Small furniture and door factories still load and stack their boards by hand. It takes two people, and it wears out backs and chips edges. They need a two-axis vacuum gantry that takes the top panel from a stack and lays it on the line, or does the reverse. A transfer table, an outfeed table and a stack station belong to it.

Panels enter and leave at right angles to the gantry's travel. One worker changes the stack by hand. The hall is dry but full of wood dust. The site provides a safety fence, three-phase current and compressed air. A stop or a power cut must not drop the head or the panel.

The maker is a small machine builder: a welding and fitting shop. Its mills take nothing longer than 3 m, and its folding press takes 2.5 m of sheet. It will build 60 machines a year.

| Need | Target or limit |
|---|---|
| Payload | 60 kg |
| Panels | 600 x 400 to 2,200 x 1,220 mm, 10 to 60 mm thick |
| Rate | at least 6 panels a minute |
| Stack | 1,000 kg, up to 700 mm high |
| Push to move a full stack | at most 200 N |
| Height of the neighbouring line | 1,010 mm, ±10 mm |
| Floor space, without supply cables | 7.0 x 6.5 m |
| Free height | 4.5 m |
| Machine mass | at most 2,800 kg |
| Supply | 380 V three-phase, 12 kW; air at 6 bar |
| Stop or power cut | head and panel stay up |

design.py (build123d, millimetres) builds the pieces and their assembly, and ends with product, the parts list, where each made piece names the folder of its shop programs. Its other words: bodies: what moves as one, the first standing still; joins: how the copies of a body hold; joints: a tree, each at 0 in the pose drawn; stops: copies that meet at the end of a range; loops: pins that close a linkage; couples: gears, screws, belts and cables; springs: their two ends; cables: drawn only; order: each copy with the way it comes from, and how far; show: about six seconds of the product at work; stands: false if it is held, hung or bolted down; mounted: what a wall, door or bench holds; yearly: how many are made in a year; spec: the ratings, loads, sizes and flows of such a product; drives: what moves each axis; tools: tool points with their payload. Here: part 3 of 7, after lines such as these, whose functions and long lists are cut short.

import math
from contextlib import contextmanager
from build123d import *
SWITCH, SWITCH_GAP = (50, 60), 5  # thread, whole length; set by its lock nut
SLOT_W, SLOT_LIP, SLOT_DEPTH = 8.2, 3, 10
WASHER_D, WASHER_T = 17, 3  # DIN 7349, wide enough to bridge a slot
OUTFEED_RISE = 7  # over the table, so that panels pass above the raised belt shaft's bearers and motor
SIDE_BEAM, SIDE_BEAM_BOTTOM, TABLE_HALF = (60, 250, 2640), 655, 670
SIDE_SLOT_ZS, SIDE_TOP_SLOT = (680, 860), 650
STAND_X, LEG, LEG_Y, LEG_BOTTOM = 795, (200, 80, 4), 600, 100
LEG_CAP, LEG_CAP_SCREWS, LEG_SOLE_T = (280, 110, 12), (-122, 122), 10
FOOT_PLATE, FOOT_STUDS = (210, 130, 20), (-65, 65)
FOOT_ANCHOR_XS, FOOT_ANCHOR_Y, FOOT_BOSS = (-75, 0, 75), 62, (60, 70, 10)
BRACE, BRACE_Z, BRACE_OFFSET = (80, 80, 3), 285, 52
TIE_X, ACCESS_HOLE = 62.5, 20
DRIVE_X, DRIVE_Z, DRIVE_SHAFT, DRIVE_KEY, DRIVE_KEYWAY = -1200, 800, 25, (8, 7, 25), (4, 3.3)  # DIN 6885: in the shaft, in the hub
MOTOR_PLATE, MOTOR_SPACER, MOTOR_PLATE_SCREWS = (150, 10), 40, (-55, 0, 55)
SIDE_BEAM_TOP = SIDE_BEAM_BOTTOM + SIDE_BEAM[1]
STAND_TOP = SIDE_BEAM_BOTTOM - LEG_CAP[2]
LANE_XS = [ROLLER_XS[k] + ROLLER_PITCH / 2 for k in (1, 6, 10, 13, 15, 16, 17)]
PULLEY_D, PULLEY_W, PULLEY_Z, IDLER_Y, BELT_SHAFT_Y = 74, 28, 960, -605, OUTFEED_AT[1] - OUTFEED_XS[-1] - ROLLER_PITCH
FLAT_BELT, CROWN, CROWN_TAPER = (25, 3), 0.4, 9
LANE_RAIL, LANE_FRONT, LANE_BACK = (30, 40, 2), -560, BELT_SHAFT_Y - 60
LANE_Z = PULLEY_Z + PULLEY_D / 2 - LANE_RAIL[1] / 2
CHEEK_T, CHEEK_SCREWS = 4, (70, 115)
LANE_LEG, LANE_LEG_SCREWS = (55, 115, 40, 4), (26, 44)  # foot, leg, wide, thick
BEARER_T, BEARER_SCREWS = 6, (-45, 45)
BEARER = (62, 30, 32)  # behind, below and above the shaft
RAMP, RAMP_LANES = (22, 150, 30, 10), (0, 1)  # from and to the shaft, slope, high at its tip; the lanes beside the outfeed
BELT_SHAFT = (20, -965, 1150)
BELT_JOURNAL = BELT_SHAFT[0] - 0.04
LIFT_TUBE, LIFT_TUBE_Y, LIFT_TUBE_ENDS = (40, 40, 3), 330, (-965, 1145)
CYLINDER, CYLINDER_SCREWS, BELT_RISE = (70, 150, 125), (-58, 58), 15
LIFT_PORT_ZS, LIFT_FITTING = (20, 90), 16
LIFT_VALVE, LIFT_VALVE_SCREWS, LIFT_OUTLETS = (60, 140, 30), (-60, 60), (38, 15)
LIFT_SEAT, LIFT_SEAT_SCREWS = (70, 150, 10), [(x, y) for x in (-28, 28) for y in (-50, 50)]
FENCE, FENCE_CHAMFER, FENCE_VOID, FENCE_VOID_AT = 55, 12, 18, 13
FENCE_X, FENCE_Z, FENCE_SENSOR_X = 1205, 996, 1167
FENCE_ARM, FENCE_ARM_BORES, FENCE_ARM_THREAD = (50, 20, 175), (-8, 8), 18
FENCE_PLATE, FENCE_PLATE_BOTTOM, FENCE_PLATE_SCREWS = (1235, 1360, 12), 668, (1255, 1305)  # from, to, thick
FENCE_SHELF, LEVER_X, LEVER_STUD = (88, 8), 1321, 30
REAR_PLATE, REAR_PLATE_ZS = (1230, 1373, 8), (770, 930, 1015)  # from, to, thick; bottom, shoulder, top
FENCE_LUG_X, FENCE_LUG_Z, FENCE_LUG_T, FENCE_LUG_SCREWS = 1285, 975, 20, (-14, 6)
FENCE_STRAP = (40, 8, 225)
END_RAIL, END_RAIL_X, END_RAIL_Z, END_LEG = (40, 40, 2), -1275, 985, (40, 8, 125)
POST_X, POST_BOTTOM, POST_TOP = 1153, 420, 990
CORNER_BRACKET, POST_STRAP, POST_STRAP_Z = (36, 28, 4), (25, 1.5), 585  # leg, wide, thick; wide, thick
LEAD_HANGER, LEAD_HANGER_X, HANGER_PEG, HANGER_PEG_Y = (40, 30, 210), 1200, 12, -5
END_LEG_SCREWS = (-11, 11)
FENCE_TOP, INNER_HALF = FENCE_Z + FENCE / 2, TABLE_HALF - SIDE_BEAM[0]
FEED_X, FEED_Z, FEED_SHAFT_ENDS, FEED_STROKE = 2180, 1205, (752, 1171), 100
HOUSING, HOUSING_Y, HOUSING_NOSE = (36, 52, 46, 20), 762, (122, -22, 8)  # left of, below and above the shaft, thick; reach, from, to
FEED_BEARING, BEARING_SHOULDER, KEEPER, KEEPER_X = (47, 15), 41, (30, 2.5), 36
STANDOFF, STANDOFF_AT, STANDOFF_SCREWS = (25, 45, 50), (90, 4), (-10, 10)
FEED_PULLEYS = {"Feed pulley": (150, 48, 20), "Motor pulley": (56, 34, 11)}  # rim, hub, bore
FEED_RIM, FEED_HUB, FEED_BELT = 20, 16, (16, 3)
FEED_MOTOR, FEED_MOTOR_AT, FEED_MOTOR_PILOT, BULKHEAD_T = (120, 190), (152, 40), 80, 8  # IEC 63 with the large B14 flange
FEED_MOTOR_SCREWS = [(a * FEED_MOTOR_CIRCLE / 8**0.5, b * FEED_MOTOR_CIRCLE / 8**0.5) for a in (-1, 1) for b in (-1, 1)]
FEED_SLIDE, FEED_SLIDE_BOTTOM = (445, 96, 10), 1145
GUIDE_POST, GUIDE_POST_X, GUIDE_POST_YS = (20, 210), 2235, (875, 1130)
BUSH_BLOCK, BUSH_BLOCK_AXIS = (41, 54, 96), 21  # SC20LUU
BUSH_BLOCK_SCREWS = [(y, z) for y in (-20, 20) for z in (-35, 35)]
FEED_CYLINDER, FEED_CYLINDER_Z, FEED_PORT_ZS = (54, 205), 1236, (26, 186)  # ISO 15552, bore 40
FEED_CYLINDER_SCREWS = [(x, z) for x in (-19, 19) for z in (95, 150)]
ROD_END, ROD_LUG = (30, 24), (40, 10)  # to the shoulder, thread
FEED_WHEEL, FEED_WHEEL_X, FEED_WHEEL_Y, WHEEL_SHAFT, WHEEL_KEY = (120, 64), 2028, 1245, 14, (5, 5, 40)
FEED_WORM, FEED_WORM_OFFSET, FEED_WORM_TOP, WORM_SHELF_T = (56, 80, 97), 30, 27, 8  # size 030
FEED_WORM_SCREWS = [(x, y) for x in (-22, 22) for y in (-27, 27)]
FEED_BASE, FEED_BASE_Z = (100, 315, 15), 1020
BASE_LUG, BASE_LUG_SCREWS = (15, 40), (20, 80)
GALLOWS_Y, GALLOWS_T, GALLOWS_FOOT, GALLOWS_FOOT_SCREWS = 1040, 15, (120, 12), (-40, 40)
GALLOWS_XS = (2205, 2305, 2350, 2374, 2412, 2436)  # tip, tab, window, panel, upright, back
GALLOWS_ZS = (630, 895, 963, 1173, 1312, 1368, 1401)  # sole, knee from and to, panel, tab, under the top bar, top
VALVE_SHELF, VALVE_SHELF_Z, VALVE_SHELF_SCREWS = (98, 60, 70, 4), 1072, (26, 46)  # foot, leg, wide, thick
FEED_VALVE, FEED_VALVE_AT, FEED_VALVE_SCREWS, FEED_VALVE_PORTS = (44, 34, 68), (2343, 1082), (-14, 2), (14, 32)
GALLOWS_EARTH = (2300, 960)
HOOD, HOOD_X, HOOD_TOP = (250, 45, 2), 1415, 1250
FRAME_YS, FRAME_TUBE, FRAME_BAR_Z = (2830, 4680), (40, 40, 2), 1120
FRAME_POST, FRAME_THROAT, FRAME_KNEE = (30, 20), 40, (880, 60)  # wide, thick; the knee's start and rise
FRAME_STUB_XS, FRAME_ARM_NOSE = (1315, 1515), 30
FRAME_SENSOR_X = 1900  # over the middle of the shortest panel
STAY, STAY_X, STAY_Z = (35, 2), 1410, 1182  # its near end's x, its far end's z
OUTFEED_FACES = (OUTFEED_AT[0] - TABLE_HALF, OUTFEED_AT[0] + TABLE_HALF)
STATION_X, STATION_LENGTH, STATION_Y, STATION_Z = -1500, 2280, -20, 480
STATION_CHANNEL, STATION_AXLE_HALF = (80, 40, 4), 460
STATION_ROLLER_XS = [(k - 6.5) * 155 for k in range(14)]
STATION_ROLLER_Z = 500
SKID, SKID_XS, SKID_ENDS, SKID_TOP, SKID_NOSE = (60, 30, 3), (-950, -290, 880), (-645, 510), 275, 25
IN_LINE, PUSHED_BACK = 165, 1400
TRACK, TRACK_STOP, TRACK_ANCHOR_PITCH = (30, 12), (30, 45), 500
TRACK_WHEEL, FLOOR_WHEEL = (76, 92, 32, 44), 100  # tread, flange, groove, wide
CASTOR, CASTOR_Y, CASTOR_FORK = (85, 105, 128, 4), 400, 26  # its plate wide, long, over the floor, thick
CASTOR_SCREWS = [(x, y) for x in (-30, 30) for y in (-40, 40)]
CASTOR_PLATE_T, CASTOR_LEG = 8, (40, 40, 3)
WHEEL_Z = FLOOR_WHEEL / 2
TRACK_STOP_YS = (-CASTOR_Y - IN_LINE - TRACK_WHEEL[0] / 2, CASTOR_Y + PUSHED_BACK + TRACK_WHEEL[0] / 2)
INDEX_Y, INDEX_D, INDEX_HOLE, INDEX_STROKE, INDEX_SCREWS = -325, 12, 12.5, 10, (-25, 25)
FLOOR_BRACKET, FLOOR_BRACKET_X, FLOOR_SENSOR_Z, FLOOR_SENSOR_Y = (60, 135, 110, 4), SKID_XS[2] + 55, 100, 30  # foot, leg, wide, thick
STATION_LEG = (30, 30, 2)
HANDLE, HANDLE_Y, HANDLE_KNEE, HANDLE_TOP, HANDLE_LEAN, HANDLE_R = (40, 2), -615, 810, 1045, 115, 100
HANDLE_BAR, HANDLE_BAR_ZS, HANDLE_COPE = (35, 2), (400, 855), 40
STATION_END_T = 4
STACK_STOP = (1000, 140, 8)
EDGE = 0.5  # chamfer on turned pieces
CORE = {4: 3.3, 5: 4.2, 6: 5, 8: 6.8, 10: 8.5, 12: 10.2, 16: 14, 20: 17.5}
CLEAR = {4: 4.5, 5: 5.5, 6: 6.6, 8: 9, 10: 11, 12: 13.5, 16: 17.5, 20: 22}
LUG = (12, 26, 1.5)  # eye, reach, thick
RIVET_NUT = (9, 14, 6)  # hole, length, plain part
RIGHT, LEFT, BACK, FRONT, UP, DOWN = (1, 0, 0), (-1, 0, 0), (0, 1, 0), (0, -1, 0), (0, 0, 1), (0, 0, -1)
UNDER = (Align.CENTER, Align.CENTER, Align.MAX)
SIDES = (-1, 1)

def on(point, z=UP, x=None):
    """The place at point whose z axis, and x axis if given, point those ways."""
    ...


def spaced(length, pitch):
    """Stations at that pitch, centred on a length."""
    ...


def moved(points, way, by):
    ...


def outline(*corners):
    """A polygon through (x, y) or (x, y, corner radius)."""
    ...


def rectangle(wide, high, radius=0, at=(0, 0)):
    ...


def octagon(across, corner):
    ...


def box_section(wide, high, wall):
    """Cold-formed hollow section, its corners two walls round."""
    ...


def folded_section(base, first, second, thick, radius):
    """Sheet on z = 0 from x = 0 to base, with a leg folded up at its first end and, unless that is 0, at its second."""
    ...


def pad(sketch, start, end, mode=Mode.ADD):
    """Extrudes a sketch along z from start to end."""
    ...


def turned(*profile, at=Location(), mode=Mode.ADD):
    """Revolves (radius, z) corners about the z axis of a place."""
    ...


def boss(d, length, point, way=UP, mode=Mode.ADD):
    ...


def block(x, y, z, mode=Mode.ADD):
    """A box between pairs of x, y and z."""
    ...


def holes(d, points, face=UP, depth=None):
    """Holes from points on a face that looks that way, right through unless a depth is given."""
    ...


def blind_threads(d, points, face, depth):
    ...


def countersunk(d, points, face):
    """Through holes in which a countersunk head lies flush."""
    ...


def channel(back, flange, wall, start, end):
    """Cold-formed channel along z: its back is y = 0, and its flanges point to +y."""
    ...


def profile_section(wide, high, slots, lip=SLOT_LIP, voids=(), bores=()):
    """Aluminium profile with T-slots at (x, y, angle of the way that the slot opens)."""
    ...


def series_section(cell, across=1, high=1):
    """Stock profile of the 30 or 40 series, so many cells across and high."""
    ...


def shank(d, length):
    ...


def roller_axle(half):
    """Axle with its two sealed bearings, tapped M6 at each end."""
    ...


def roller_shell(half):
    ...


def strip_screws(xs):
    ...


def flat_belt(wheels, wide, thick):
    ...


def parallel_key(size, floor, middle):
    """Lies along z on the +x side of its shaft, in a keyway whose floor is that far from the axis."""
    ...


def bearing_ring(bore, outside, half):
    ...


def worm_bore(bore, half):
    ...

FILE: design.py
def make_motor_spacer():
    with BuildPart() as spacer:
        pad(rectangle(MOTOR_SPACER, MOTOR_SPACER), -MOTOR_PLATE[0] / 2, MOTOR_PLATE[0] / 2)
        holes(CLEAR[8], [(0, 0, z) for z in MOTOR_PLATE_SCREWS], RIGHT)
    return spacer.part


def make_leg():
    with BuildPart() as leg:
        pad(box_section(*LEG), LEG_BOTTOM, STAND_TOP)
        holes(CLEAR[10], [(0, -LEG[1] / 2, STAND_TOP - 110)], FRONT, LEG[2])  # vent
    return leg.part


def make_leg_cap():
    """+y is outward, and y = 0 the leg's middle."""
    wide, deep, thick = LEG_CAP
    with BuildPart() as cap:
        pad(rectangle(wide, deep, 6, (0, deep / 2 - LEG[1] / 2 - 4)), 0, thick)
        holes(CLEAR[6], [(x, SIDE_TOP_SLOT - LEG_Y) for x in LEG_CAP_SCREWS])
    return cap.part


def make_leg_sole():
    with BuildPart() as sole:
        pad(rectangle(*LEG[:2], 2 * LEG[2]), 0, LEG_SOLE_T)
        holes(CLEAR[20], [(x, 0) for x in FOOT_STUDS])
    return sole.part


def make_leg_foot():
    with BuildPart() as foot:
        pad(rectangle(*FOOT_PLATE[:2], 15, (0, 25)), 0, FOOT_PLATE[2])
        holes(20, [(x, 0) for x in FOOT_STUDS])
        holes(CLEAR[16], [(x, FOOT_ANCHOR_Y) for x in FOOT_ANCHOR_XS])  # M16 floor anchors
    return foot.part


def make_foot_boss():
    """Welded on round the foot's middle anchor."""
    wide, long, thick = FOOT_BOSS
    with BuildPart() as plate:
        pad(rectangle(wide, long, 6, (0, FOOT_ANCHOR_Y + 22 - long / 2)), 0, thick)
        holes(CLEAR[16], [(0, FOOT_ANCHOR_Y)])
    return plate.part


BRACE_HALF = LEG_Y - LEG[1] / 2


def make_brace():
    with BuildPart() as brace:
        pad(box_section(*BRACE), -BRACE_HALF, BRACE_HALF)
        holes(CLEAR[6], [(0, -BRACE[1] / 2, 0)], FRONT, BRACE[2])  # vent
    return brace.part


def top_wall_screws(stations):
    """The screws bear inside the upper wall; their heads pass through the lower one."""
    holes(CLEAR[10], [(0, BRACE[1] / 2, z) for z in stations], BACK, BRACE[2])
    holes(ACCESS_HOLE, [(0, -BRACE[1] / 2, z) for z in stations], FRONT, BRACE[2])


def make_cross_beam():
    with BuildPart() as beam:
        pad(box_section(*BRACE), -BRACE_HALF, BRACE_HALF)
        top_wall_screws([s * LIFT_TUBE_Y + z for s in SIDES for z in CYLINDER_SCREWS])
    return beam.part


def make_tie_beam():
    with BuildPart() as beam:
        pad(box_section(*BRACE), -LEG_Y - LEG[1] / 2, LEG_Y + LEG[1] / 2)
        holes(RIVET_NUT[0], [(0, BRACE[1] / 2, z) for z in LIFT_VALVE_SCREWS], BACK, BRACE[2])
    return beam.part


# Rising cross belts


def make_lift_cylinder():
    """Guided cylinder, bore 50, standing on z = 0; its two throttled fittings point to +x."""
    wide, long, high = CYLINDER
    with BuildPart() as body:
        pad(rectangle(wide, long, 5), 0, high)
        turned((0, 30), (25, 30), (25, 60 + BELT_RISE), (10.05, 60 + BELT_RISE), (10.05, high), (0, high), mode=Mode.SUBTRACT)
        holes(20.1, [(0, s * 52, high) for s in SIDES], UP, 95)
        holes(10, [(0, y, 0) for y in CYLINDER_SCREWS], DOWN, 15)
        for z in LIFT_PORT_ZS:
            boss(14, LIFT_FITTING, (wide / 2, 0, z), RIGHT)
    return body.part


def make_lift_valve():
    """Air enters the sub-base at +y and passes on at -y; each side has a raising and a lowering outlet for each of two cylinders."""
    wide, long, high = LIFT_VALVE
    with BuildPart() as valve:
        pad(rectangle(wide, long, 3), 0, high)
        pad(rectangle(28, 100, 3), high, 2 * high)
        for s in SIDES:
            boss(18, LIFT_FITTING, (0, s * long / 2, high / 2), (0, s, 0))
            for y in (t * y for t in SIDES for y in LIFT_OUTLETS):
                boss(14, LIFT_FITTING, (s * wide / 2, y, high / 2), (s, 0, 0))
        holes(CLEAR[6], [(0, y) for y in LIFT_VALVE_SCREWS])
        holes(11, [(0, y, high) for y in LIFT_VALVE_SCREWS], UP, high - 6)
    return valve.part


def make_lift_piston():
    wide, long, high = CYLINDER
    with BuildPart() as piston:
        turned((0, 30), (24.95, 30), (24.95, 60), (10, 60), (10, high + 1), (0, high + 1))
        for s in SIDES:
            boss(20, 90, (0, s * 52, high + 1), DOWN)
        pad(rectangle(wide, long, 5), high + 1, high + 10)
        holes(6, [(x, y, high + 10) for x, y in LIFT_SEAT_SCREWS], UP, 9)
    return piston.part


def make_lift_seat():
    with BuildPart() as seat:
        pad(rectangle(*LIFT_SEAT[:2], 5), 0, LIFT_SEAT[2])
        holes(CLEAR[6], LIFT_SEAT_SCREWS)
    return seat.part


def make_lift_cross_tube():
    half = LIFT_TUBE_Y + LIFT_SEAT[1] / 2 - 10
    with BuildPart() as tube:
        pad(box_section(*LIFT_TUBE), -half, half)
    return tube.part


def make_lift_tube():
    with BuildPart() as tube:
        pad(box_section(*LIFT_TUBE), *LIFT_TUBE_ENDS)
        holes(RIVET_NUT[0], [(0, LIFT_TUBE[1] / 2, x + LANE_RAIL[0] / 2 + dx) for x in LANE_XS for dx in LANE_LEG_SCREWS], BACK, LIFT_TUBE[2])
    return tube.part


def make_lane_rail():
    with BuildPart() as rail:
        pad(box_section(*LANE_RAIL), LANE_FRONT, LANE_BACK)
        holes(CLEAR[6], [(0, 0, IDLER_Y + y) for y in CHEEK_SCREWS], RIGHT)
    return rail.part


def make_rail_sleeve():
    """Keeps the cheek screws from crushing the rail."""
    half = LANE_RAIL[0] / 2 - LANE_RAIL[2] - 0.05
    with BuildPart() as sleeve:
        turned((3.2, -half), (6, -half), (6, half), (3.2, half))
    return sleeve.part


def make_lane_leg():
    foot, leg, wide, thick = LANE_LEG
    with BuildPart() as bracket:
        extrude(folded_section(foot, leg, 0, thick, thick), wide / 2, both=True)
        holes(CLEAR[6], [(x, 0) for x in LANE_LEG_SCREWS])
    return bracket.part


def make_idler_cheek():
    """The idler's axle is the origin, and +x runs along the lane."""
    r, rise, long = PULLEY_D / 2 - 1, LANE_Z - PULLEY_Z, CHEEK_SCREWS[1] + 20
    with BuildPart() as cheek:
        pad(outline((-r, -r, r - 1), (r, -r, 20), (long, rise - 18, 6), (long, r, 6), (-r, r, r - 1)), 0, CHEEK_T)
        holes(CLEAR[8], [(0, 0)])
        holes(CLEAR[6], [(x, rise) for x in CHEEK_SCREWS])
    return cheek.part


def make_idler_hub():
    half = LANE_RAIL[0] / 2
    with BuildPart() as hub:
        turned((4.1, -half), (8, -half), (8, -7.5), (16, -7.5), (16, 7.5), (8, 7.5), (8, half), (4.1, half))
    return hub.part


def make_idler():
    """Crowned like the pulleys, so that the belt keeps its track."""
    r, half = PULLEY_D / 2, PULLEY_W / 2
    side = [(16.05, 7.6), (8.5, 7.6), (8.5, half), (r - CROWN, half), (r, half - CROWN_TAPER)]
    with BuildPart() as idler:
        turned(*side, *[(x, -z) for x, z in reversed(side)])
    return idler.part


def crowned_pulley(bore):
    """Crowned, so that the belt keeps its track; its set screw stands on +x."""
    r, half = PULLEY_D / 2, PULLEY_W / 2
    side = [(bore / 2, half - EDGE), (bore / 2 + EDGE, half), (r - CROWN - EDGE, half), (r - CROWN, half - EDGE), (r, half - CROWN_TAPER)]
    turned(*side, *[(x, -z) for x, z in reversed(side)])
    holes(8, [(r, 0, 0)], RIGHT, r)


def make_belt_pulley():
    with BuildPart() as pulley:
        crowned_pulley(BELT_SHAFT[0])
    return pulley.part


def make_drive_pulley():
    with BuildPart() as pulley:
        crowned_pulley(DRIVE_SHAFT)
        block((0, DRIVE_SHAFT / 2 + DRIVE_KEYWAY[1]), (-DRIVE_KEY[0] / 2 - 0.02, DRIVE_KEY[0] / 2 + 0.02), (-PULLEY_W, PULLEY_W), Mode.SUBTRACT)
    return pulley.part


def make_cross_belt():
    span, (wide, thick) = BELT_SHAFT_Y - IDLER_Y, FLAT_BELT
    with BuildPart() as belt:
        with BuildSketch():
            SlotCenterToCenter(span, PULLEY_D + 2 * thick)
            SlotCenterToCenter(span, PULLEY_D, mode=Mode.SUBTRACT)
        extrude(amount=wide / 2, both=True)
    return belt.part


def make_belt_shaft():
    with BuildPart() as shaft:
        boss(BELT_JOURNAL, BELT_SHAFT[2] - BELT_SHAFT[1], (0, 0, BELT_SHAFT[1]))
    return shaft.part


def shaft_bearer(*tail):
    """The shaft drops into its notch at the origin; -x runs to the lane's rail."""
    _, below, above = BEARER
    with BuildPart() as bearer:
        pad(outline((-130, 0, 4), (-70, -below, 10), *tail, (13, above), (13, -13, 12), (-13, -13, 12), (-13, above), (-130, above, 4)), 0, BEARER_T)
        holes(10, [(x, 0) for x in BEARER_SCREWS])
    return bearer.part


def make_shaft_bearer():
    behind, below, above = BEARER
    return shaft_bearer((behind, -below, 8), (behind, above, 8))


def make_ramp_bearer():
    """Its tail leads the drooping end of a long panel, which overhangs the outfeed, up on to the belt"""
    (behind, below, above), (start, end, slope, tip) = BEARER, RAMP
    low = above - (end - start) * math.tan(math.radians(slope))
    return shaft_bearer((behind, -below, 30), (end, low - tip, 3), (end, low, 3), (start, above, 20))


def make_flange_bearing():
    """UCFL204 housing on z = 0."""
    with BuildPart() as housing:
        pad(outline((-78, 0, 11), (0, -32, 29), (78, 0, 11), (0, 32, 29)), 0, 14)
        boss(58, 26, (0, 0, 0))
        turned((0, 0), (15.1, 0), (15.1, 6.4), (23.55, 6.4), (23.55, 21.6), (15.1, 21.6), (15.1, 26), (0, 26), mode=Mode.SUBTRACT)
        holes(CLEAR[10], [(x, 0) for x in BEARER_SCREWS])
    return housing.part


def make_flange_bearing_ring():
    return bearing_ring(BELT_JOURNAL, 47, 13)


def make_belt_gearmotor():
    """Hollow shaft along z, flange on z = -30, motor hanging towards -y."""
    with BuildPart() as drive:
        pad(rectangle(116, 60, 10), -30, -16)
        pad(outline((-34, -75), (34, -75), (34, 34, 14), (-34, 34, 14)), -30, 30)
        turned((0, 75), (36, 75), (36, 90), (48, 95), (48, 230), (50, 230), (50, 270, 10), (0, 270), at=on((0, 0, 21), FRONT))
        worm_bore(BELT_SHAFT[0], 30)
        holes(CLEAR[10], [(x, 0) for x in BEARER_SCREWS])
    return drive.part


def make_belt_gearmotor_hub():
    return bearing_ring(BELT_JOURNAL, 52, 29)


# Fence and posts

FENCE_ARM_Y = FENCE_ARM[0] / 2 - INNER_HALF
FENCE_STRAP_Y = INNER_HALF - REAR_PLATE[2] - FENCE_LUG_T / 2
FENCE_SHELF_Z = FENCE_Z - FENCE_ARM[1] / 2 - FENCE_SHELF[1]


def fence_section():
    with BuildSketch() as shape:
        add(octagon(FENCE, FENCE_CHAMFER))
        with GridLocations(2 * FENCE_VOID_AT, 2 * FENCE_VOID_AT, 2, 2):
            Circle(FENCE_VOID / 2, mode=Mode.SUBTRACT)
    return shape.sketch


def make_fence():
    """The panels meet its +x face."""
    with BuildPart() as fence:
        pad(fence_section(), -TABLE_HALF, TABLE_HALF)
        countersunk(6, [(FENCE / 2, 0, FENCE_ARM_Y + y) for y in FENCE_ARM_BORES], RIGHT)
        holes(CLEAR[6], [(0, 0, FENCE_STRAP_Y)], BACK)
    return fence.part


def fence_arm_section():
    wide, high, _ = FENCE_ARM
    return profile_section(wide, high, [(s * wide / 2, 0, 90 - s * 90) for s in SIDES], bores=[(x, 0, CORE[6]) for x in FENCE_ARM_BORES])


def make_fence_arm():
    with BuildPart() as arm:
        pad(fence_arm_section(), 0, FENCE_ARM[2])
        holes(6, [(x, 0, 0) for x in FENCE_ARM_BORES], DOWN, FENCE_ARM_THREAD)
        holes(CLEAR[8], [(0, 0, LEVER_X - FENCE_X - FENCE / 2)], BACK)
    return arm.part


def make_fence_plate():
    (left, right, thick), top = FENCE_PLATE, FENCE_SHELF_Z
    waist, shoulder = right - 48, SIDE_BEAM_TOP - 5
    corners = [(left, FENCE_PLATE_BOTTOM, 3), (right, FENCE_PLATE_BOTTOM, 3), (right, top), (right - FENCE_SHELF[0], top), (waist, shoulder + 25, 30), (waist, shoulder, 6), (left, shoulder, 3)]
    with BuildPart() as plate:
        pad(outline(*corners), 0, thick)
        holes(CLEAR[6], [(x, z) for x in FENCE_PLATE_SCREWS for z in SIDE_SLOT_ZS])
    return plate.part


def make_fence_shelf():
    long, thick = FENCE_SHELF
    with BuildPart() as shelf:
        pad(rectangle(long, FENCE_ARM[0], 3, (FENCE_PLATE[1] - long / 2 - LEVER_X, 0)), 0, thick)
        holes(8, [(0, 0)])
    return shelf.part


def make_clamp_lever():
    """Its handle points to -x."""
    with BuildPart() as lever:
        shank(8, LEVER_STUD)
        turned((0, 0), (11, 0), (13, 10), (13, 34, 7), (0, 34))
        extrude(Plane.XZ * outline((0, 14), (0, 30), (-88, 54, 4), (-91, 43, 4)), 6, both=True)
    return lever.part


def make_rear_fence_plate():
    (left, right, thick), (bottom, shoulder, top) = REAR_PLATE, REAR_PLATE_ZS
    with BuildPart() as plate:
        pad(outline((left, bottom, 12), (right, bottom, 12), (right, top, 6), (FENCE_LUG_X - 15, top, 6), (FENCE_LUG_X - 15, shoulder, 6), (left, shoulder, 12)), 0, thick)
        holes(CLEAR[6], [(x, SIDE_SLOT_ZS[1]) for x in FENCE_PLATE_SCREWS])
        holes(8, [(FENCE_LUG_X, FENCE_LUG_Z)])
    return plate.part


def make_fence_lug():
    """Swings on its screw to level the fence's far end."""
    top = FENCE_TOP - FENCE_LUG_Z
    with BuildPart() as lug:
        pad(outline((-26, top, 4), (-26, -42, 24), (44, -42, 28), (18, top, 4)), 0, FENCE_LUG_T)
        holes(CLEAR[8], [(0, 0)])
        blind_threads(6, [(x, top, FENCE_LUG_T / 2) for x in FENCE_LUG_SCREWS], BACK, 15)
    return lug.part


def make_fence_strap():
    wide, thick, long = FENCE_STRAP
    with BuildPart() as strap:
        pad(rectangle(wide, thick), -15, long - 15)
        holes(CLEAR[6], [(0, 0, 0)] + [(0, 0, FENCE_LUG_X - FENCE_X + x) for x in FENCE_LUG_SCREWS], BACK)
    return strap.part


def make_sensor_post():
    with BuildPart() as post:
        pad(series_section(40), POST_BOTTOM, POST_TOP)
    return post.part


def make_corner_bracket():
    """Die-cast and ribbed; its two legs lie on z = 0 and x = 0."""
    leg, wide, thick = CORNER_BRACKET
    with BuildPart() as bracket:
        extrude(Plane.XZ * outline((0, 0), (leg, 0), (leg, thick), (thick, leg), (0, leg)), wide / 2, both=True)
        block((thick, leg), (3 - wide / 2, wide / 2 - 3), (thick, leg), Mode.SUBTRACT)
        holes(CLEAR[6], [(20, 0)])
        holes(CLEAR[6], [(0, 0, 20)], LEFT)
    return bracket.part


def make_profile_cap():
    with BuildPart() as cap:
        pad(rectangle(40, 40, 2), -3, 0)
        boss(10.04, 10, (0, 0, 0))
    return cap.part


def make_post_strap():
    """Round the post and the sensor's lead, which lies on -x."""
    wide, thick = POST_STRAP
    ring = lambda t: outline((-20 - t, -20 - t, 2 + t), (20 + t, -20 - t, 2 + t), (20 + t, 20 + t, 2 + t), (-20 - t, 20 + t, 2 + t), (-27 - t, 0, 3 + t))
    with BuildPart() as strap:
        pad(ring(thick), 0, wide)
        pad(ring(0), 0, wide, Mode.SUBTRACT)
    return strap.part


def make_lead_hanger():
    """Lies with +y on the side beam; the spare length of the fence's leads hangs on its peg."""
    wide, deep, long = LEAD_HANGER
    with BuildPart() as hanger:
        pad(rectangle(wide, deep), -long / 2, long / 2)
        holes(CLEAR[6], [(0, 0, z - sum(SIDE_SLOT_ZS) / 2) for z in SIDE_SLOT_ZS], FRONT)
        holes(HANGER_PEG, [(0, HANGER_PEG_Y, 0)], RIGHT)
    return hanger.part


def make_end_rail():
    with BuildPart() as rail:
        pad(box_section(*END_RAIL), -TABLE_HALF, TABLE_HALF)
    return rail.part


def make_end_rail_leg():
    wide, thick, long = END_LEG
    with BuildPart() as leg:
        pad(rectangle(wide, thick), -long, 0)
        holes(CLEAR[6], [(x, 0, SIDE_SLOT_ZS[1] - END_RAIL_Z + END_RAIL[1] / 2) for x in END_LEG_SCREWS], BACK)
    return leg.part


def make_stop_button():
    """Round mushroom station with an M6 stud at its back."""
    with BuildPart() as button:
        turned((0, 0), (42, 0), (42, 36, 8), (0, 36))
        boss(18, 52, (0, 0, 16), BACK)
        shank(6, 8)
    return button.part


def make_stop_button_head():
    with BuildPart() as head:
        turned((0, 36), (20, 36), (20, 44, 4), (0, 44))
    return head.part


def make_trunk_plug():
    with BuildPart() as plug:
        extrude(Plane.YZ * outline((-45, 0), (45, 0), (45, 56, 10), (-45, 56, 10)), 110, dir=RIGHT)
        boss(46, 30, (0, 0, 28), LEFT)
    return plug.part


# Feed unit; its upright plates have x to the right and y up

BULKHEAD_Y = HOUSING_Y + HOUSING[3] + STANDOFF[2] + BULKHEAD_T
FEED_BELT_Y = BULKHEAD_Y - 4 - FEED_HUB - FEED_RIM / 2
FEED_SLIDE_X, FEED_SLIDE_Z = GUIDE_POST_X + BUSH_BLOCK_AXIS, FEED_SLIDE_BOTTOM + FEED_SLIDE[1] / 2
FEED_CYLINDER_Y, GALLOWS_MIDDLE = GALLOWS_Y - FEED_CYLINDER[0] / 2, GALLOWS_Y + GALLOWS_T / 2
VALVE_SHELF_Y = GALLOWS_Y - 4 + VALVE_SHELF[2] / 2


def make_gallows():
    """Reaches round the feed unit: its ledge carries the guide posts, and its top bar the cylinder."""
    (tip, tab, window, panel, upright, back), (sole, knee, elbow, sill, drop, lintel, top) = GALLOWS_XS, GALLOWS_ZS
    foot, post = OUTFEED_FACES[1] + GALLOWS_FOOT[1], window + 32
    outside = [(foot, sole), (post, sole, 6), (post, knee, 10), (back, elbow, 10), (back, top, 6), (tip, top, 6), (tip, drop, 6)]
    inside = [(tab, drop, 6), (tab, lintel, 8), (upright, lintel, 8), (upright, sill, 8), (panel, sill, 6), (panel, FEED_BASE_Z, 8), (tip, FEED_BASE_Z, 3), (tip, knee, 8), (foot, knee)]
    with BuildPart() as gallows:
        pad(outline(*outside, *inside), 0, GALLOWS_T)
        pad(outline((tip, sole + 35, 10), (window, sole + 35, 10), (window, knee - 30, 10), (tip, knee - 30, 10)), 0, GALLOWS_T, Mode.SUBTRACT)
        holes(CLEAR[6], [(GUIDE_POST_X + x, FEED_CYLINDER_Z + z) for x, z in FEED_CYLINDER_SCREWS])
        holes(6, [GALLOWS_EARTH])
        holes(8, [(tip + x, FEED_BASE_Z - BASE_LUG[1] / 2) for x in BASE_LUG_SCREWS])
        countersunk(6, [(back, VALVE_SHELF_Z + z, GALLOWS_T / 2) for z in VALVE_SHELF_SCREWS], RIGHT)
    return gallows.part


def make_gallows_foot():
    (wide, thick), (sole, knee) = GALLOWS_FOOT, GALLOWS_ZS[:2]
    with BuildPart() as foot:
        pad(rectangle(wide, knee - sole, 6, (0, (sole + knee) / 2)), 0, thick)
        holes(CLEAR[6], [(y, z + OUTFEED_RISE) for y in GALLOWS_FOOT_SCREWS for z in SIDE_SLOT_ZS])
    return foot.part


def make_feed_base():
    """Its origin is the front guide post."""
    (wide, long, thick), front = FEED_BASE, GUIDE_POST_YS[0]
    with BuildPart() as base:
        pad(rectangle(wide, long, 10, (GALLOWS_XS[0] - GUIDE_POST_X + wide / 2, (GUIDE_POST_YS[1] - front) / 2)), 0, thick)
        countersunk(8, [(0, y - front, 0) for y in GUIDE_POST_YS], DOWN)
    return base.part

def make_base_lug():
    with BuildPart() as lug:
        pad(rectangle(*BASE_LUG), 0, FEED_BASE[0])
        holes(CLEAR[8], [(0, 0, x) for x in BASE_LUG_SCREWS], RIGHT)
    return lug.part


def make_guide_post():
    with BuildPart() as post:
        boss(*GUIDE_POST, (0, 0, 0))
        blind_threads(8, [(0, 0, 0)], DOWN, 23)
    return post.part


def make_bush_block():
    """Ball bush along z; its tapped face looks to +x."""
    high, wide, long = BUSH_BLOCK
    with BuildPart() as guide:
        pad(rectangle(high, wide, 2, (BUSH_BLOCK_AXIS - high / 2, 0)), -long / 2, long / 2)
        holes(GUIDE_POST[0] + 0.06, [(0, 0)])
        holes(6, [(BUSH_BLOCK_AXIS, y, z) for y, z in BUSH_BLOCK_SCREWS], RIGHT, 12)
    return guide.part


def make_feed_slide():
    """Runs back from the bulkhead along x, and is notched under the cylinder"""
    long, high, thick = FEED_SLIDE
    with BuildPart() as slide:
        pad(rectangle(long, high, 0, (long / 2, 0)), 0, thick)
        pad(rectangle(FEED_CYLINDER[0] + 16, 26, 5, (FEED_CYLINDER_Y - BULKHEAD_Y, high / 2)), 0, thick, Mode.SUBTRACT)
        holes(CLEAR[6], [(post - BULKHEAD_Y + y, z) for post in GUIDE_POST_YS for y, z in BUSH_BLOCK_SCREWS])
    return slide.part


def make_feed_bulkhead():
    """Its origin is the motor's axis."""
    r, left = FEED_MOTOR[0] / 2, FEED_SLIDE_X - FEED_X - FEED_MOTOR_AT[0] - 8
    bottom = FEED_SLIDE_BOTTOM - FEED_Z - FEED_MOTOR_AT[1]
    with BuildPart() as plate:
        pad(outline((left, bottom, 3), (left + 40, bottom, 10), (-10, -r, 10), (r, -r, r - 10), (r, r, r - 10), (-r, r, r - 10), (left, 0, 10)), 0, BULKHEAD_T)
        holes(FEED_MOTOR_PILOT + 0.5, [(0, 0)])
        holes(CLEAR[6], FEED_MOTOR_SCREWS)
    return plate.part


def make_feed_standoff():
    """Stands between the belt's two runs, so that the belt comes off with the housing"""
    with BuildPart() as standoff:
        pad(rectangle(*STANDOFF[:2]), 0, STANDOFF[2])
        blind_threads(8, [(0, y, STANDOFF[2]) for y in STANDOFF_SCREWS], UP, 18)
    return standoff.part


def make_rod_lug():
    wide, thick = ROD_LUG
    with BuildPart() as lug:
        pad(outline((BUSH_BLOCK_AXIS, -wide / 2), (BUSH_BLOCK_AXIS, wide / 2), (-wide / 2, wide / 2, 12), (-wide / 2, -wide / 2, 12)), 0, thick)
        holes(CLEAR[12], [(0, 0)])
    return lug.part


def make_worm_shelf():
    half, reach, left = FEED_WORM[1] / 2, FEED_SLIDE_X - FEED_X, -FEED_WORM[0] / 2 - 6
    with BuildPart() as shelf:
        pad(outline((reach, -half), (reach, half), (left, half, 6), (left, -half, 6)), 0, WORM_SHELF_T)
        holes(CLEAR[6], FEED_WORM_SCREWS)
    return shelf.part


HOUSING_SCREWS = [(STANDOFF_AT[0], STANDOFF_AT[1] + y) for y in STANDOFF_SCREWS]


def make_feed_housing():
    """Holds the feed shaft's bearing against a shoulder."""
    (left, below, above, thick), (reach, low, high) = HOUSING, HOUSING_NOSE
    r, floor = FEED_BEARING[0] / 2, thick - FEED_BEARING[1]
    with BuildPart() as housing:
        pad(outline((-left, -below, 16), (reach / 2, -below, 70), (reach, low, 14), (reach, high, 14), (reach / 2, above, 70), (-left, above, 16)), 0, thick)
        holes(BEARING_SHOULDER, [(0, 0)])
        turned((0, floor), (r, floor), (r, thick - EDGE), (r + EDGE, thick), (0, thick), mode=Mode.SUBTRACT)
        holes(10, [(KEEPER_X, 0)])
        holes(CLEAR[8], HOUSING_SCREWS)
    return housing.part


def make_feed_bearing():
    r, half = FEED_BEARING[0] / 2 + 0.01, FEED_BEARING[1] / 2
    with BuildPart() as ring:
        turned((20.05, -half), (r, -half, EDGE), (r, half, EDGE), (20.05, half))
    return ring.part


def make_feed_bearing_ring():
    return bearing_ring(BELT_JOURNAL, 40, 13)


def make_keeper_washer():
    d, thick = KEEPER
    with BuildPart() as washer:
        turned((5.25, 0), (d / 2, 0), (d / 2, thick), (5.25, thick))
    return washer.part


def make_feed_shaft():
    with BuildPart() as shaft:
        boss(BELT_JOURNAL, FEED_SHAFT_ENDS[1] - FEED_SHAFT_ENDS[0], (0, 0, 0))
    return shaft.part


def hub_pulley(name):
    """The crowned rim lies about z = 0, and the hub above it has its set screw on +x."""
    r, hub, bore = (d / 2 for d in FEED_PULLEYS[name])
    half, top = FEED_RIM / 2, FEED_RIM / 2 + FEED_HUB
    side = [(r - CROWN - EDGE, -half), (r - CROWN, EDGE - half), (r, -half / 2)]
    with BuildPart() as pulley:
        turned((bore, EDGE - half), (bore + EDGE, -half), *side, *[(x, -z) for x, z in reversed(side)], (hub, half), (hub, top - EDGE), (hub - EDGE, top), (bore + EDGE, top), (bore, top - EDGE))
        holes(6, [(hub, 0, half + FEED_HUB / 2)], RIGHT, hub)
    return pulley.part


def make_feed_pulley():
    return hub_pulley("Feed pulley")


def make_motor_pulley():
    return hub_pulley("Motor pulley")


def make_feed_belt():
    return flat_belt([(*at, rim / 2) for at, (rim, _, _) in zip(((0, 0), FEED_MOTOR_AT), FEED_PULLEYS.values())], *FEED_BELT)


def make_feed_motor():
    """Its flange is z = 0 and its ribbed case lies under that; the terminal box stands on +y."""
    r, long = FEED_MOTOR[0] / 2, FEED_MOTOR[1]
    with BuildPart() as motor:
        turned((0, 3), (FEED_MOTOR_PILOT / 2, 3), (FEED_MOTOR_PILOT / 2, 0), (r, 0), (r, -14), (r - 9, -20), (r - 9, 60 - long), (r, 60 - long), (r, -long, 16), (0, -long))
        with PolarLocations(r - 6, 20), Locations((0, 0, -20)):
            Box(10, 3, long - 80, align=UNDER)
        extrude(on((0, r - 14, -65), BACK) * rectangle(60, 70, 6), 40)
        turned((0, 3), (7.6, 3), (7.6, -29.9), (26, -29.9), (26, -120.1), (0, -120.1), mode=Mode.SUBTRACT)
        holes(6, FEED_MOTOR_SCREWS, UP, 12)
    return motor.part


def make_feed_rotor():
    r = FEED_PULLEYS["Motor pulley"][2] / 2 - 0.01
    with BuildPart() as shaft:
        turned((0, -120), (25, -120), (25, -30), (7.5, -30), (7.5, 4), (r, 4), (r, 27 - EDGE), (r - EDGE, 27), (0, 27))
    return shaft.part


def clamp_coupling(d, long, lower, upper):
    """Slit sleeve about z = 0, with a bore for each of its two shafts and a screw across the slit for each."""
    with BuildPart() as sleeve:
        turned((lower / 2, 0), (lower / 2, -long / 2), (d / 2, -long / 2, 1), (d / 2, long / 2, 1), (upper / 2, long / 2), (upper / 2, EDGE))
        block((0, d), (-1, 1), (-long, long), Mode.SUBTRACT)
        holes(d / 6, [(0.36 * d, d / 2, s * long / 4) for s in SIDES], BACK, d / 3)
    return sleeve.part


def make_feed_coupling():
    return clamp_coupling(42, 40, BELT_JOURNAL, 9)


WORM_INPUT, WORM_OUTPUT = on((0, 0, 0), FRONT), on((0, 0, -FEED_WORM_OFFSET), LEFT, UP)
WHEEL_SEAT = FEED_X - FEED_WHEEL_X


def make_feed_reducer():
    """Its origin is the worm's middle; the input points to -y and the output to -x"""
    wide, long, high = FEED_WORM
    with BuildPart() as case:
        extrude(Plane.YZ * rectangle(long, high, 6, (0, FEED_WORM_TOP - high / 2)), wide / 2, both=True)
        boss(40, 50, (0, 0, 0), FRONT)
        boss(55, wide + 6, (wide / 2 + 3, 0, -FEED_WORM_OFFSET), LEFT)
        turned((0, -20.1), (10.4, -20.1), (10.4, 20.1), (4.55, 20.1), (4.55, 50), (0, 50), at=WORM_INPUT, mode=Mode.SUBTRACT)
        turned((0, -10.1), (20, -10.1), (20, 10.1), (9.05, 10.1), (9.05, wide), (0, wide), at=WORM_OUTPUT, mode=Mode.SUBTRACT)
        holes(6, [(x, y, FEED_WORM_TOP) for x, y in FEED_WORM_SCREWS], UP, 14)
    return case.part


def make_feed_reducer_input():
    with BuildPart() as worm:
        turned((0, -20), (10, -20), (10, 20), (4.5, 20), (4.5, 72), (0, 72), at=WORM_INPUT)
    return worm.part


def make_wheel_key():
    return parallel_key(WHEEL_KEY, WHEEL_SHAFT / 2 - 3, WHEEL_SEAT)


def make_feed_reducer_output():
    r, shoulder, end = WHEEL_SHAFT / 2, WHEEL_SEAT - FEED_WHEEL[1] / 2, WHEEL_SEAT + FEED_WHEEL[1] / 2
    with BuildPart() as shaft:
        turned((0, -10), (19.5, -10), (19.5, 10), (9, 10), (9, shoulder), (r, shoulder), (r, end - 1), (r - 1, end), (0, end), at=WORM_OUTPUT)
        add(WORM_OUTPUT * make_wheel_key(), mode=Mode.SUBTRACT)
    return shaft.part


def make_feed_wheel():
    r, half, bore = FEED_WHEEL[0] / 2, FEED_WHEEL[1] / 2, WHEEL_SHAFT / 2
    with BuildPart() as wheel:
        turned((bore, -half), (r, -half, 5), (r, half, 5), (bore, half))
        block((0, bore + 2.3), (-WHEEL_KEY[0] / 2, WHEEL_KEY[0] / 2), (-half, half), Mode.SUBTRACT)
    return wheel.part


def make_feed_cylinder():
    """Its rod leaves z = 0 downward; its tapped face and its two throttled fittings look to +y."""
    wide, long = FEED_CYLINDER
    with BuildPart() as body:
        pad(rectangle(wide, wide, 5), 0, long)
        for z in (0, long - 36):
            pad(rectangle(wide + 6, wide + 3, 8, (0, -1.5)), z, z + 36)
        turned((0, 0), (8.05, 0), (8.05, 40), (20, 40), (20, 65 + FEED_STROKE), (0, 65 + FEED_STROKE), mode=Mode.SUBTRACT)
        for z in FEED_PORT_ZS:
            boss(14, LIFT_FITTING, (0, wide / 2, z), BACK)
        holes(6, [(x, wide / 2, z) for x, z in FEED_CYLINDER_SCREWS], BACK, 12)
    return body.part


def make_feed_piston():
    shoulder, thread = ROD_END
    with BuildPart() as piston:
        turned((0, -shoulder - thread), (6, -shoulder - thread), (6, -shoulder), (8, -shoulder), (8, 40 + FEED_STROKE), (19.95, 40 + FEED_STROKE), (19.95, 65 + FEED_STROKE), (0, 65 + FEED_STROKE))
    return piston.part


def make_valve_shelf():
    """Its leg, at x = 0, bears on the gallows' inner edge; +y is the front."""
    foot, leg, wide, thick = VALVE_SHELF
    with BuildPart() as shelf:
        extrude(folded_section(foot, leg, 0, thick, thick), wide / 2, both=True)
        holes(CLEAR[6], [(GALLOWS_XS[3] - FEED_VALVE_AT[0] - x, VALVE_SHELF_Y - FEED_VALVE_AT[1]) for x in FEED_VALVE_SCREWS])
        holes(CLEAR[6], [(0, VALVE_SHELF_Y - GALLOWS_MIDDLE, z) for z in VALVE_SHELF_SCREWS], LEFT)
    return shelf.part


def make_feed_valve():
    """Under a rounded cover; its outlets look to -x, and air and lead enter at the back."""
    wide, deep, high = FEED_VALVE
    with BuildPart() as valve:
        extrude(Plane.XZ * outline((-wide / 2, 0), (wide / 2, 0), (wide / 2, high, 3), (-wide / 2, high, wide - 6)), deep / 2, both=True)
        for z in FEED_VALVE_PORTS:
            boss(12, wide / 2 + 8, (0, 0, z), LEFT)
            boss(12, deep / 2 + 8, (0, 0, z), BACK)
        holes(6, [(x, 0, 0) for x in FEED_VALVE_SCREWS], DOWN, 10)
    return valve.part


# Low frame over the outfeed

FRAME_TIE_Z = HOOD_TOP - HOOD[2] - FRAME_TUBE[1] / 2
FRAME_TIPS = [x - FRAME_ARM_NOSE for x in FRAME_STUB_XS]
FRAME_RIGHT = OUTFEED_FACES[1] + FRAME_THROAT + FRAME_POST[0]
STAY_ENDS = (Vector(STAY_X, FRAME_YS[0] + FRAME_TUBE[0] / 2, FRAME_BAR_Z), Vector(FRAME_STUB_XS[1], FRAME_YS[1] - FRAME_TUBE[0] / 2, STAY_Z))
STAY_RUN = STAY_ENDS[1] - STAY_ENDS[0]
STAY_MITRE = STAY_RUN.get_angle(Vector(BACK))


def frame_tube(start, end, hole=None):
    """A hole, as diameter and z, goes through its -x wall."""
    with BuildPart() as tube:
        pad(box_section(*FRAME_TUBE), start, end)
        if hole:
            holes(hole[0], [(-FRAME_TUBE[0] / 2, 0, hole[1])], LEFT, FRAME_TUBE[2])
    return tube.part


def make_frame_post():
    """Its edge x = 0 bears on the side beam, and y is up; the panels' edge passes through its throat"""
    (wide, thick), (knee, rise), back = FRAME_POST, FRAME_KNEE, FRAME_THROAT + FRAME_POST[0]
    lintel, top = (FRAME_BAR_Z + s * FRAME_TUBE[1] / 2 for s in SIDES)
    outside = [(0, SIDE_BEAM_BOTTOM), (wide, SIDE_BEAM_BOTTOM, 6), (wide, knee, 10), (back, knee + rise, 10), (back, top, 3), (0, top, 3)]
    inside = [(0, lintel, 3), (FRAME_THROAT, lintel, 10), (FRAME_THROAT, SIDE_BEAM_TOP + rise, 10), (0, SIDE_BEAM_TOP)]
    with BuildPart() as post:
        pad(outline(*outside, *inside), 0, thick)
        holes(CLEAR[6], [(wide, z, thick / 2) for z in SIDE_SLOT_ZS], RIGHT)
    return post.part


def make_frame_bridge():
    return frame_tube(0, FRAME_RIGHT - FRAME_TIPS[1])


def make_frame_arm():
    return frame_tube(0, FRAME_RIGHT - FRAME_TIPS[0], (RIVET_NUT[0], FRAME_SENSOR_X - FRAME_TIPS[0]))


def make_frame_stub():
    return frame_tube(FRAME_BAR_Z + FRAME_TUBE[1] / 2, FRAME_TIE_Z - FRAME_TUBE[1] / 2, (CLEAR[4], STAY_Z))


def make_frame_tie():
    half = HOOD[0] / 2 - 2.5 * HOOD[2]
    return frame_tube(-half, half)


def make_frame_stay():
    """Its two ends are mitred alike."""
    (d, wall), long = STAY, STAY_RUN.length
    with BuildPart() as stay:
        turned((d / 2 - wall, -d), (d / 2, -d), (d / 2, long + d), (d / 2 - wall, long + d))
        for z, keep in ((0, Keep.TOP), (long, Keep.BOTTOM)):
            split(bisect_by=Plane(Location((0, 0, z), (0, STAY_MITRE, 0))), keep=keep)
    return stay.part


def make_frame_hood():
    wide, high, thick = HOOD
    with BuildPart() as hood:
        extrude(folded_section(wide, high, high, thick, thick), (FRAME_YS[1] - FRAME_YS[0] + FRAME_TUBE[0]) / 2, both=True)
    return hood.part


# Stack station


def make_station_channel():
    """x is its height."""
    with BuildPart() as side:
        channel(*STATION_CHANNEL, -STATION_LENGTH / 2, STATION_LENGTH / 2)
        holes(CLEAR[6], [(STATION_ROLLER_Z - STATION_Z, 0, z) for z in STATION_ROLLER_XS], FRONT)
    return side.part


def make_station_end():
    """Ties the two channels together, under the rollers' top."""
    with BuildPart() as end:
        pad(rectangle(STACK_STOP[0], STATION_CHANNEL[0]), 0, STATION_END_T)
    return end.part


def make_stack_stop():
    """Closes the station's end and squares the stack"""
    wide, high, thick = STACK_STOP
    with BuildPart() as stop:
        pad(outline((-wide / 2, 0), (wide / 2, 0), (wide / 2, high, 20), (-wide / 2, high, 20)), 0, thick)
    return stop.part


def make_station_axle():
    return roller_axle(STATION_AXLE_HALF)


def make_station_roller():
    return roller_shell(STATION_AXLE_HALF)


def make_skid():
    with BuildPart() as skid:
        pad(box_section(*SKID), *SKID_ENDS)
        holes(CLEAR[12], [(0, 0, INDEX_Y)], BACK)
        holes(RIVET_NUT[0], [(0, SKID[1] / 2, INDEX_Y + z) for z in INDEX_SCREWS], BACK, SKID[2])
    return skid.part


def make_skid_nose():
    wide, high, wall = SKID
    with BuildPart() as nose:
        pad(rectangle(wide, high, 2 * wall), -SKID_NOSE, 0)
        extrude(Plane.XZ * rectangle(wide + 1, 2 * SKID_NOSE, SKID_NOSE - 3), high, both=True, mode=Mode.INTERSECT)
        pad(rectangle(wide - 2 * wall + 0.04, high - 2 * wall + 0.04, wall), 0, 15)
    return nose.part


def make_castor_leg():
    bottom = CASTOR[2] + CASTOR_PLATE_T
    with BuildPart() as leg:
        pad(box_section(*CASTOR_LEG), bottom, SKID_TOP - SKID[1])
        holes(CLEAR[4], [(0, CASTOR_LEG[1] / 2, bottom + 40)], BACK, CASTOR_LEG[2])  # vent
    return leg.part


def castor_plate(back):
    wide, front = CASTOR[0], -CASTOR[1] / 2
    pad(rectangle(wide, back - front, 6, (0, (front + back) / 2)), 0, CASTOR_PLATE_T)
    holes(8, CASTOR_SCREWS)


def make_castor_plate():
    with BuildPart() as plate:
        castor_plate(CASTOR[1] / 2)
    return plate.part


def make_index_plate():
    """A castor plate that also steadies the index pin"""
    with BuildPart() as plate:
        castor_plate(CASTOR_Y + INDEX_Y + 20)
        holes(CLEAR[12], [(0, CASTOR_Y + INDEX_Y)])
    return plate.part


def make_castor_fork():
    """With its axle and bearings; z = 0 is the floor."""
    wide, long, high, thick = CASTOR
    inside = CASTOR_FORK - 3
    with BuildPart() as fork:
        extrude(Plane.YZ * outline((-32, high), (-16, WHEEL_Z - 16, 12), (16, WHEEL_Z - 16, 12), (32, high)), CASTOR_FORK, both=True)
        block((-inside, inside), (-long, long), (0, high), Mode.SUBTRACT)
        pad(rectangle(wide, long, 6), high - thick, high)
        turned((0, -inside), (9, -inside), (9, -15), (16, -15), (16, 15), (9, 15), (9, inside), (0, inside), at=on((0, 0, WHEEL_Z), RIGHT))
        holes(CLEAR[8], CASTOR_SCREWS)
    return fork.part


def castor_wheel(*rim):
    side = [*rim, (9.5, TRACK_WHEEL[3] / 2), (9.5, 15.1), (16.05, 15.1)]
    with BuildPart() as wheel:
        turned(*side, *[(r, -z) for r, z in reversed(side)], at=on((0, 0, WHEEL_Z), RIGHT))
    return wheel.part


def make_floor_wheel():
    r, wide = FLOOR_WHEEL / 2, TRACK_WHEEL[3] / 2
    return castor_wheel((r, wide - 3), (r - 3, wide))


def make_track_wheel():
    tread, flange, groove, wide = (size / 2 for size in TRACK_WHEEL)
    return castor_wheel((tread, groove), (flange, groove + 1), (flange, wide))


TRACK_ENDS = [y + s * (TRACK_STOP[0] + 15) for s, y in zip(SIDES, TRACK_STOP_YS)]
TRACK_ANCHORS = [sum(TRACK_ENDS) / 2 + y for y in spaced(TRACK_ENDS[1] - TRACK_ENDS[0], TRACK_ANCHOR_PITCH)]


def make_track():
    """Lies along z with +y up, on countersunk M8 floor anchors; the index pin drops into its one plain hole"""
    with BuildPart() as track:
        pad(rectangle(*TRACK), *TRACK_ENDS)
        countersunk(8, [(0, TRACK[1] / 2, z) for z in TRACK_ANCHORS], BACK)
        holes(INDEX_HOLE, [(0, 0, INDEX_Y - IN_LINE)], BACK)
    return track.part


def make_track_stop():
    with BuildPart() as stop:
        pad(rectangle(TRACK[0], TRACK_STOP[0]), 0, TRACK_STOP[1])
    return stop.part


def make_index_bolt():
    r = INDEX_D / 2 + 0.05
    with BuildPart() as barrel:
        pad(rectangle(30, 70, 6), 0, 6)
        boss(24, 50, (0, 0, 0))
        turned((0, 0), (r, 0), (r, 15), (9, 15), (9, 20 + INDEX_STROKE), (r, 20 + INDEX_STROKE), (r, 50), (0, 50), mode=Mode.SUBTRACT)
        holes(CLEAR[6], [(0, y) for y in INDEX_SCREWS])
    return barrel.part


def make_index_pin():
    r, tip, collar = INDEX_D / 2, TRACK[1] + 2 - SKID_TOP, 15 + INDEX_STROKE
    with BuildPart() as pin:
        turned((0, tip), (r - 1.5, tip), (r, tip + 1.5), (r, collar), (8.9, collar), (8.9, collar + 5), (r, collar + 5), (r, 62), (15, 68), (15, 82, 5), (0, 82))
    return pin.part


def make_floor_bracket():
    """Its switch sees the station's castor when that is in line, and its sensor looks up at the stack"""
    foot, leg, wide, thick = FLOOR_BRACKET
    with BuildPart() as bracket:
        extrude(folded_section(foot, leg, 0, thick, thick), wide / 2, both=True)
        holes(CLEAR[8], [(foot - 20, s * (wide / 2 - 20)) for s in SIDES])  # M8 floor anchors
        holes(12, [(0, -FLOOR_SENSOR_Y, FLOOR_SENSOR_Z)], LEFT)
        holes(CLEAR[6], [(0, FLOOR_SENSOR_Y, FLOOR_SENSOR_Z)], LEFT)
    return bracket.part


def make_station_leg():
    with BuildPart() as leg:
        pad(box_section(*STATION_LEG), SKID_TOP, STATION_Z - STATION_CHANNEL[0] / 2)
        holes(CLEAR[4], [(0, STATION_LEG[1] / 2, SKID_TOP + 40)], BACK, STATION_LEG[2])  # vent
    return leg.part


HANDLE_HALF = (SKID_XS[1] - SKID_XS[0]) / 2
HANDLE_SIDE = [(0, SKID_TOP), (0, HANDLE_KNEE), (-HANDLE_LEAN, HANDLE_TOP)]
HANDLE_CORNERS = [(-HANDLE_HALF, y, z) for y, z in HANDLE_SIDE] + [(HANDLE_HALF, y, z) for y, z in reversed(HANDLE_SIDE)]


def make_handle():
    with BuildPart() as handle:
        with BuildLine() as path:
            FilletPolyline(*HANDLE_CORNERS, radius=HANDLE_R)
        with BuildSketch(Plane(HANDLE_CORNERS[0])):
            Circle(HANDLE[0] / 2)
            Circle(HANDLE[0] / 2 - HANDLE[1], mode=Mode.SUBTRACT)
        sweep(path=path.line)
    return handle.part


HANDLE_BAR_HALF = HANDLE_HALF - 11
HANDLE_BAR_SPOTS = [(-HANDLE_LEAN * max(0, z - HANDLE_KNEE) / (HANDLE_TOP - HANDLE_KNEE), z) for z in HANDLE_BAR_ZS]


def make_handle_bar():
    """Its ends are coped to the handle's uprights."""
    with BuildPart() as bar:
        r = HANDLE_BAR[0] / 2
        turned((r - HANDLE_BAR[1], -HANDLE_BAR_HALF), (r, -HANDLE_BAR_HALF), (r, HANDLE_BAR_HALF), (r - HANDLE_BAR[1], HANDLE_BAR_HALF))
        holes(HANDLE_COPE, [(0, 0, s * HANDLE_HALF) for s in SIDES], BACK)
    return bar.part


# Layout: where every copy stands, what moves together, and the order of assembly

PLACES, JOINS, ORDER, JOINTS, COUPLES, CABLES, SPRINGS, STOPS, LOOPS, DRIVES, MOUNTED = {}, [], [], [], [], [], [], [], [], [], []
BODIES, SOCKETS = {"frame": []}, {}
NOW = {"site": Location(), "body": "frame", "steps": ORDER}


@contextmanager
def using(**state):
    """Sets the site that places are measured from, or the body that copies belong to."""
    before = dict(NOW)
    NOW.update(state)
    yield
    NOW.update(before)


def spot(point):
    return [round(v, 3) for v in (NOW["site"] * Pos(*point)).position]


def heading(way):
    return [round(v, 5) for v in (NOW["site"] * Pos(*way)).position - NOW["site"].position]


def place(piece, places, body=None):
    known = PLACES.setdefault(piece, [])
    names = [f"{piece}-{len(known) + k + 1}" for k in range(len(places))]
    known += [NOW["site"] * p for p in places]
    BODIES.setdefault(body or NOW["body"], []).extend(names)
    return names


def put(copies, way=None, travel=60, **more):
    NOW["steps"].append({"put": list(copies), **({"from": heading(way), "travel": travel} if way else {}), **more})
    return copies


def fit(piece, places, way=None, travel=60, body=None):
    return put(place(piece, places, body), way, travel)


def one(piece, at, way=None, travel=60, body=None):
    return fit(piece, [at], way, travel, body)[0]


def screw(piece, points, way, travel=None, body=None):
    """Screws, nuts or washers that bear at these points and come from that way."""
    length = float(piece.rpartition("x")[2]) if piece[-1].isdigit() and "x" in piece.split()[-1] else 30
    return fit(piece, [on(p, way) for p in points], way, travel or length + 5, body)


def through_bolt(piece, points, way, grip):
    """Screws with washers through a profile of that depth, which lies on these points."""
    screw("Washer M6", moved(points, way, grip), way)
    screw(piece, moved(points, way, grip + WASHER_T), way)


def slot_nuts(points, face, along, travel, lip=SLOT_LIP, piece="Slot nut M6"):
    """Nuts under these points of a profile's face, slid in from one end."""
    across = tuple(Vector(along).cross(Vector(face)))
    return fit(piece, [on(p, face, across) for p in moved(points, face, -lip)], along, travel)


def rivet_nuts(wall, points, face):
    join("crimp", wall, screw("Rivet nut M6", points, face, 20))


def photo_sensor(seat, face, x, along, travel, name):
    """A sensor on a slot nut, or bolted through a 4 mm wall if no way along a slot is given."""
    if along:
        slot_nuts([seat], face, along, travel)
    one("Photo sensor", on(seat, face, x), face)
    screw("Cap screw M6x20" if along else "Cap screw M6x25", moved([seat], face, 12), face)
    if not along:
        screw("Nut M6", moved([seat], face, -4), tuple(-Vector(face)), 15)
    SOCKETS[name] = tuple(round(v, 1) for v in (on(seat, face, x) * Pos(0, -28, 6)).position)


def switches(faces, way, wall, piece="Proximity switch"):
    """Proximity switches, screwed through a tapped wall whose far side lies that far from their faces, and locked there."""
    screw(piece, faces, way, wall + 5)
    screw("Lock nut M12x1", moved(faces, way, wall), way, SWITCH[1] - wall + 5)


def earth_screw(seat, towards, name, face=BACK, along=None, travel=0):
    """Holds the lug of a bonding lead, and nothing else: in a masked thread, or in a toothed nut that cuts through the anodising."""
    if along:
        slot_nuts([seat], face, along, travel, piece="Earth nut M6")
    lug = on(seat, face, towards)
    one("Earth lug", lug, face, 20)
    screw("Button screw M6x10", moved([seat], face, LUG[2]), face)
    SOCKETS[f"{name} earth"] = tuple((lug * Pos(LUG[1], 0, LUG[2] + 2)).position)


def join(kind, first, others):
    JOINS.extend([first, other, kind] for other in others)


@contextmanager
def group(name, way=None, travel=200, **more):
    """What is put inside is built aside; it goes in as one if a way or path is given."""
    steps, outer = [], NOW["steps"]
    with using(steps=steps):
        yield
    outer.append({"group": name, "steps": steps})
    if way or more:
        put(["@" + name], way, travel, **more)


def joint(name, kind, parent, at, axis, moves=None, **more):
    JOINTS.append({"name": name, "type": kind, "on": parent, "moves": moves or name, "at": spot(at), "axis": heading(axis), **more})
    return moves or name


def unit(at, way, travel, *parts):
    """The parts of one bought unit, as (piece, body), which go in together."""
    return put([place(piece, [at], body)[0] for piece, body in parts], way, travel)


def thread_on(items, way, travel):
    """Slides (x, copies) on to a shaft from its far end, nearest first."""
    for _, copies in sorted(items):
        put(copies, way, travel)


def leg_feet(places):
    feet = fit("Leg foot", places, UP)
    MOUNTED.extend(feet)
    for foot, raised in zip(feet, fit("Foot boss", [at * Pos(0, 0, FOOT_PLATE[2]) for at in places], UP)):
        join("weld", foot, [raised])


MOTOR_SPOTS = [(DRIVE_X + x, INNER_HALF, SIDE_SLOT_ZS[0]) for x in MOTOR_PLATE_SCREWS]


def strip_spots(xs):
    return [(x, INNER_HALF, SIDE_SLOT_ZS[1]) for x in strip_screws(xs)]
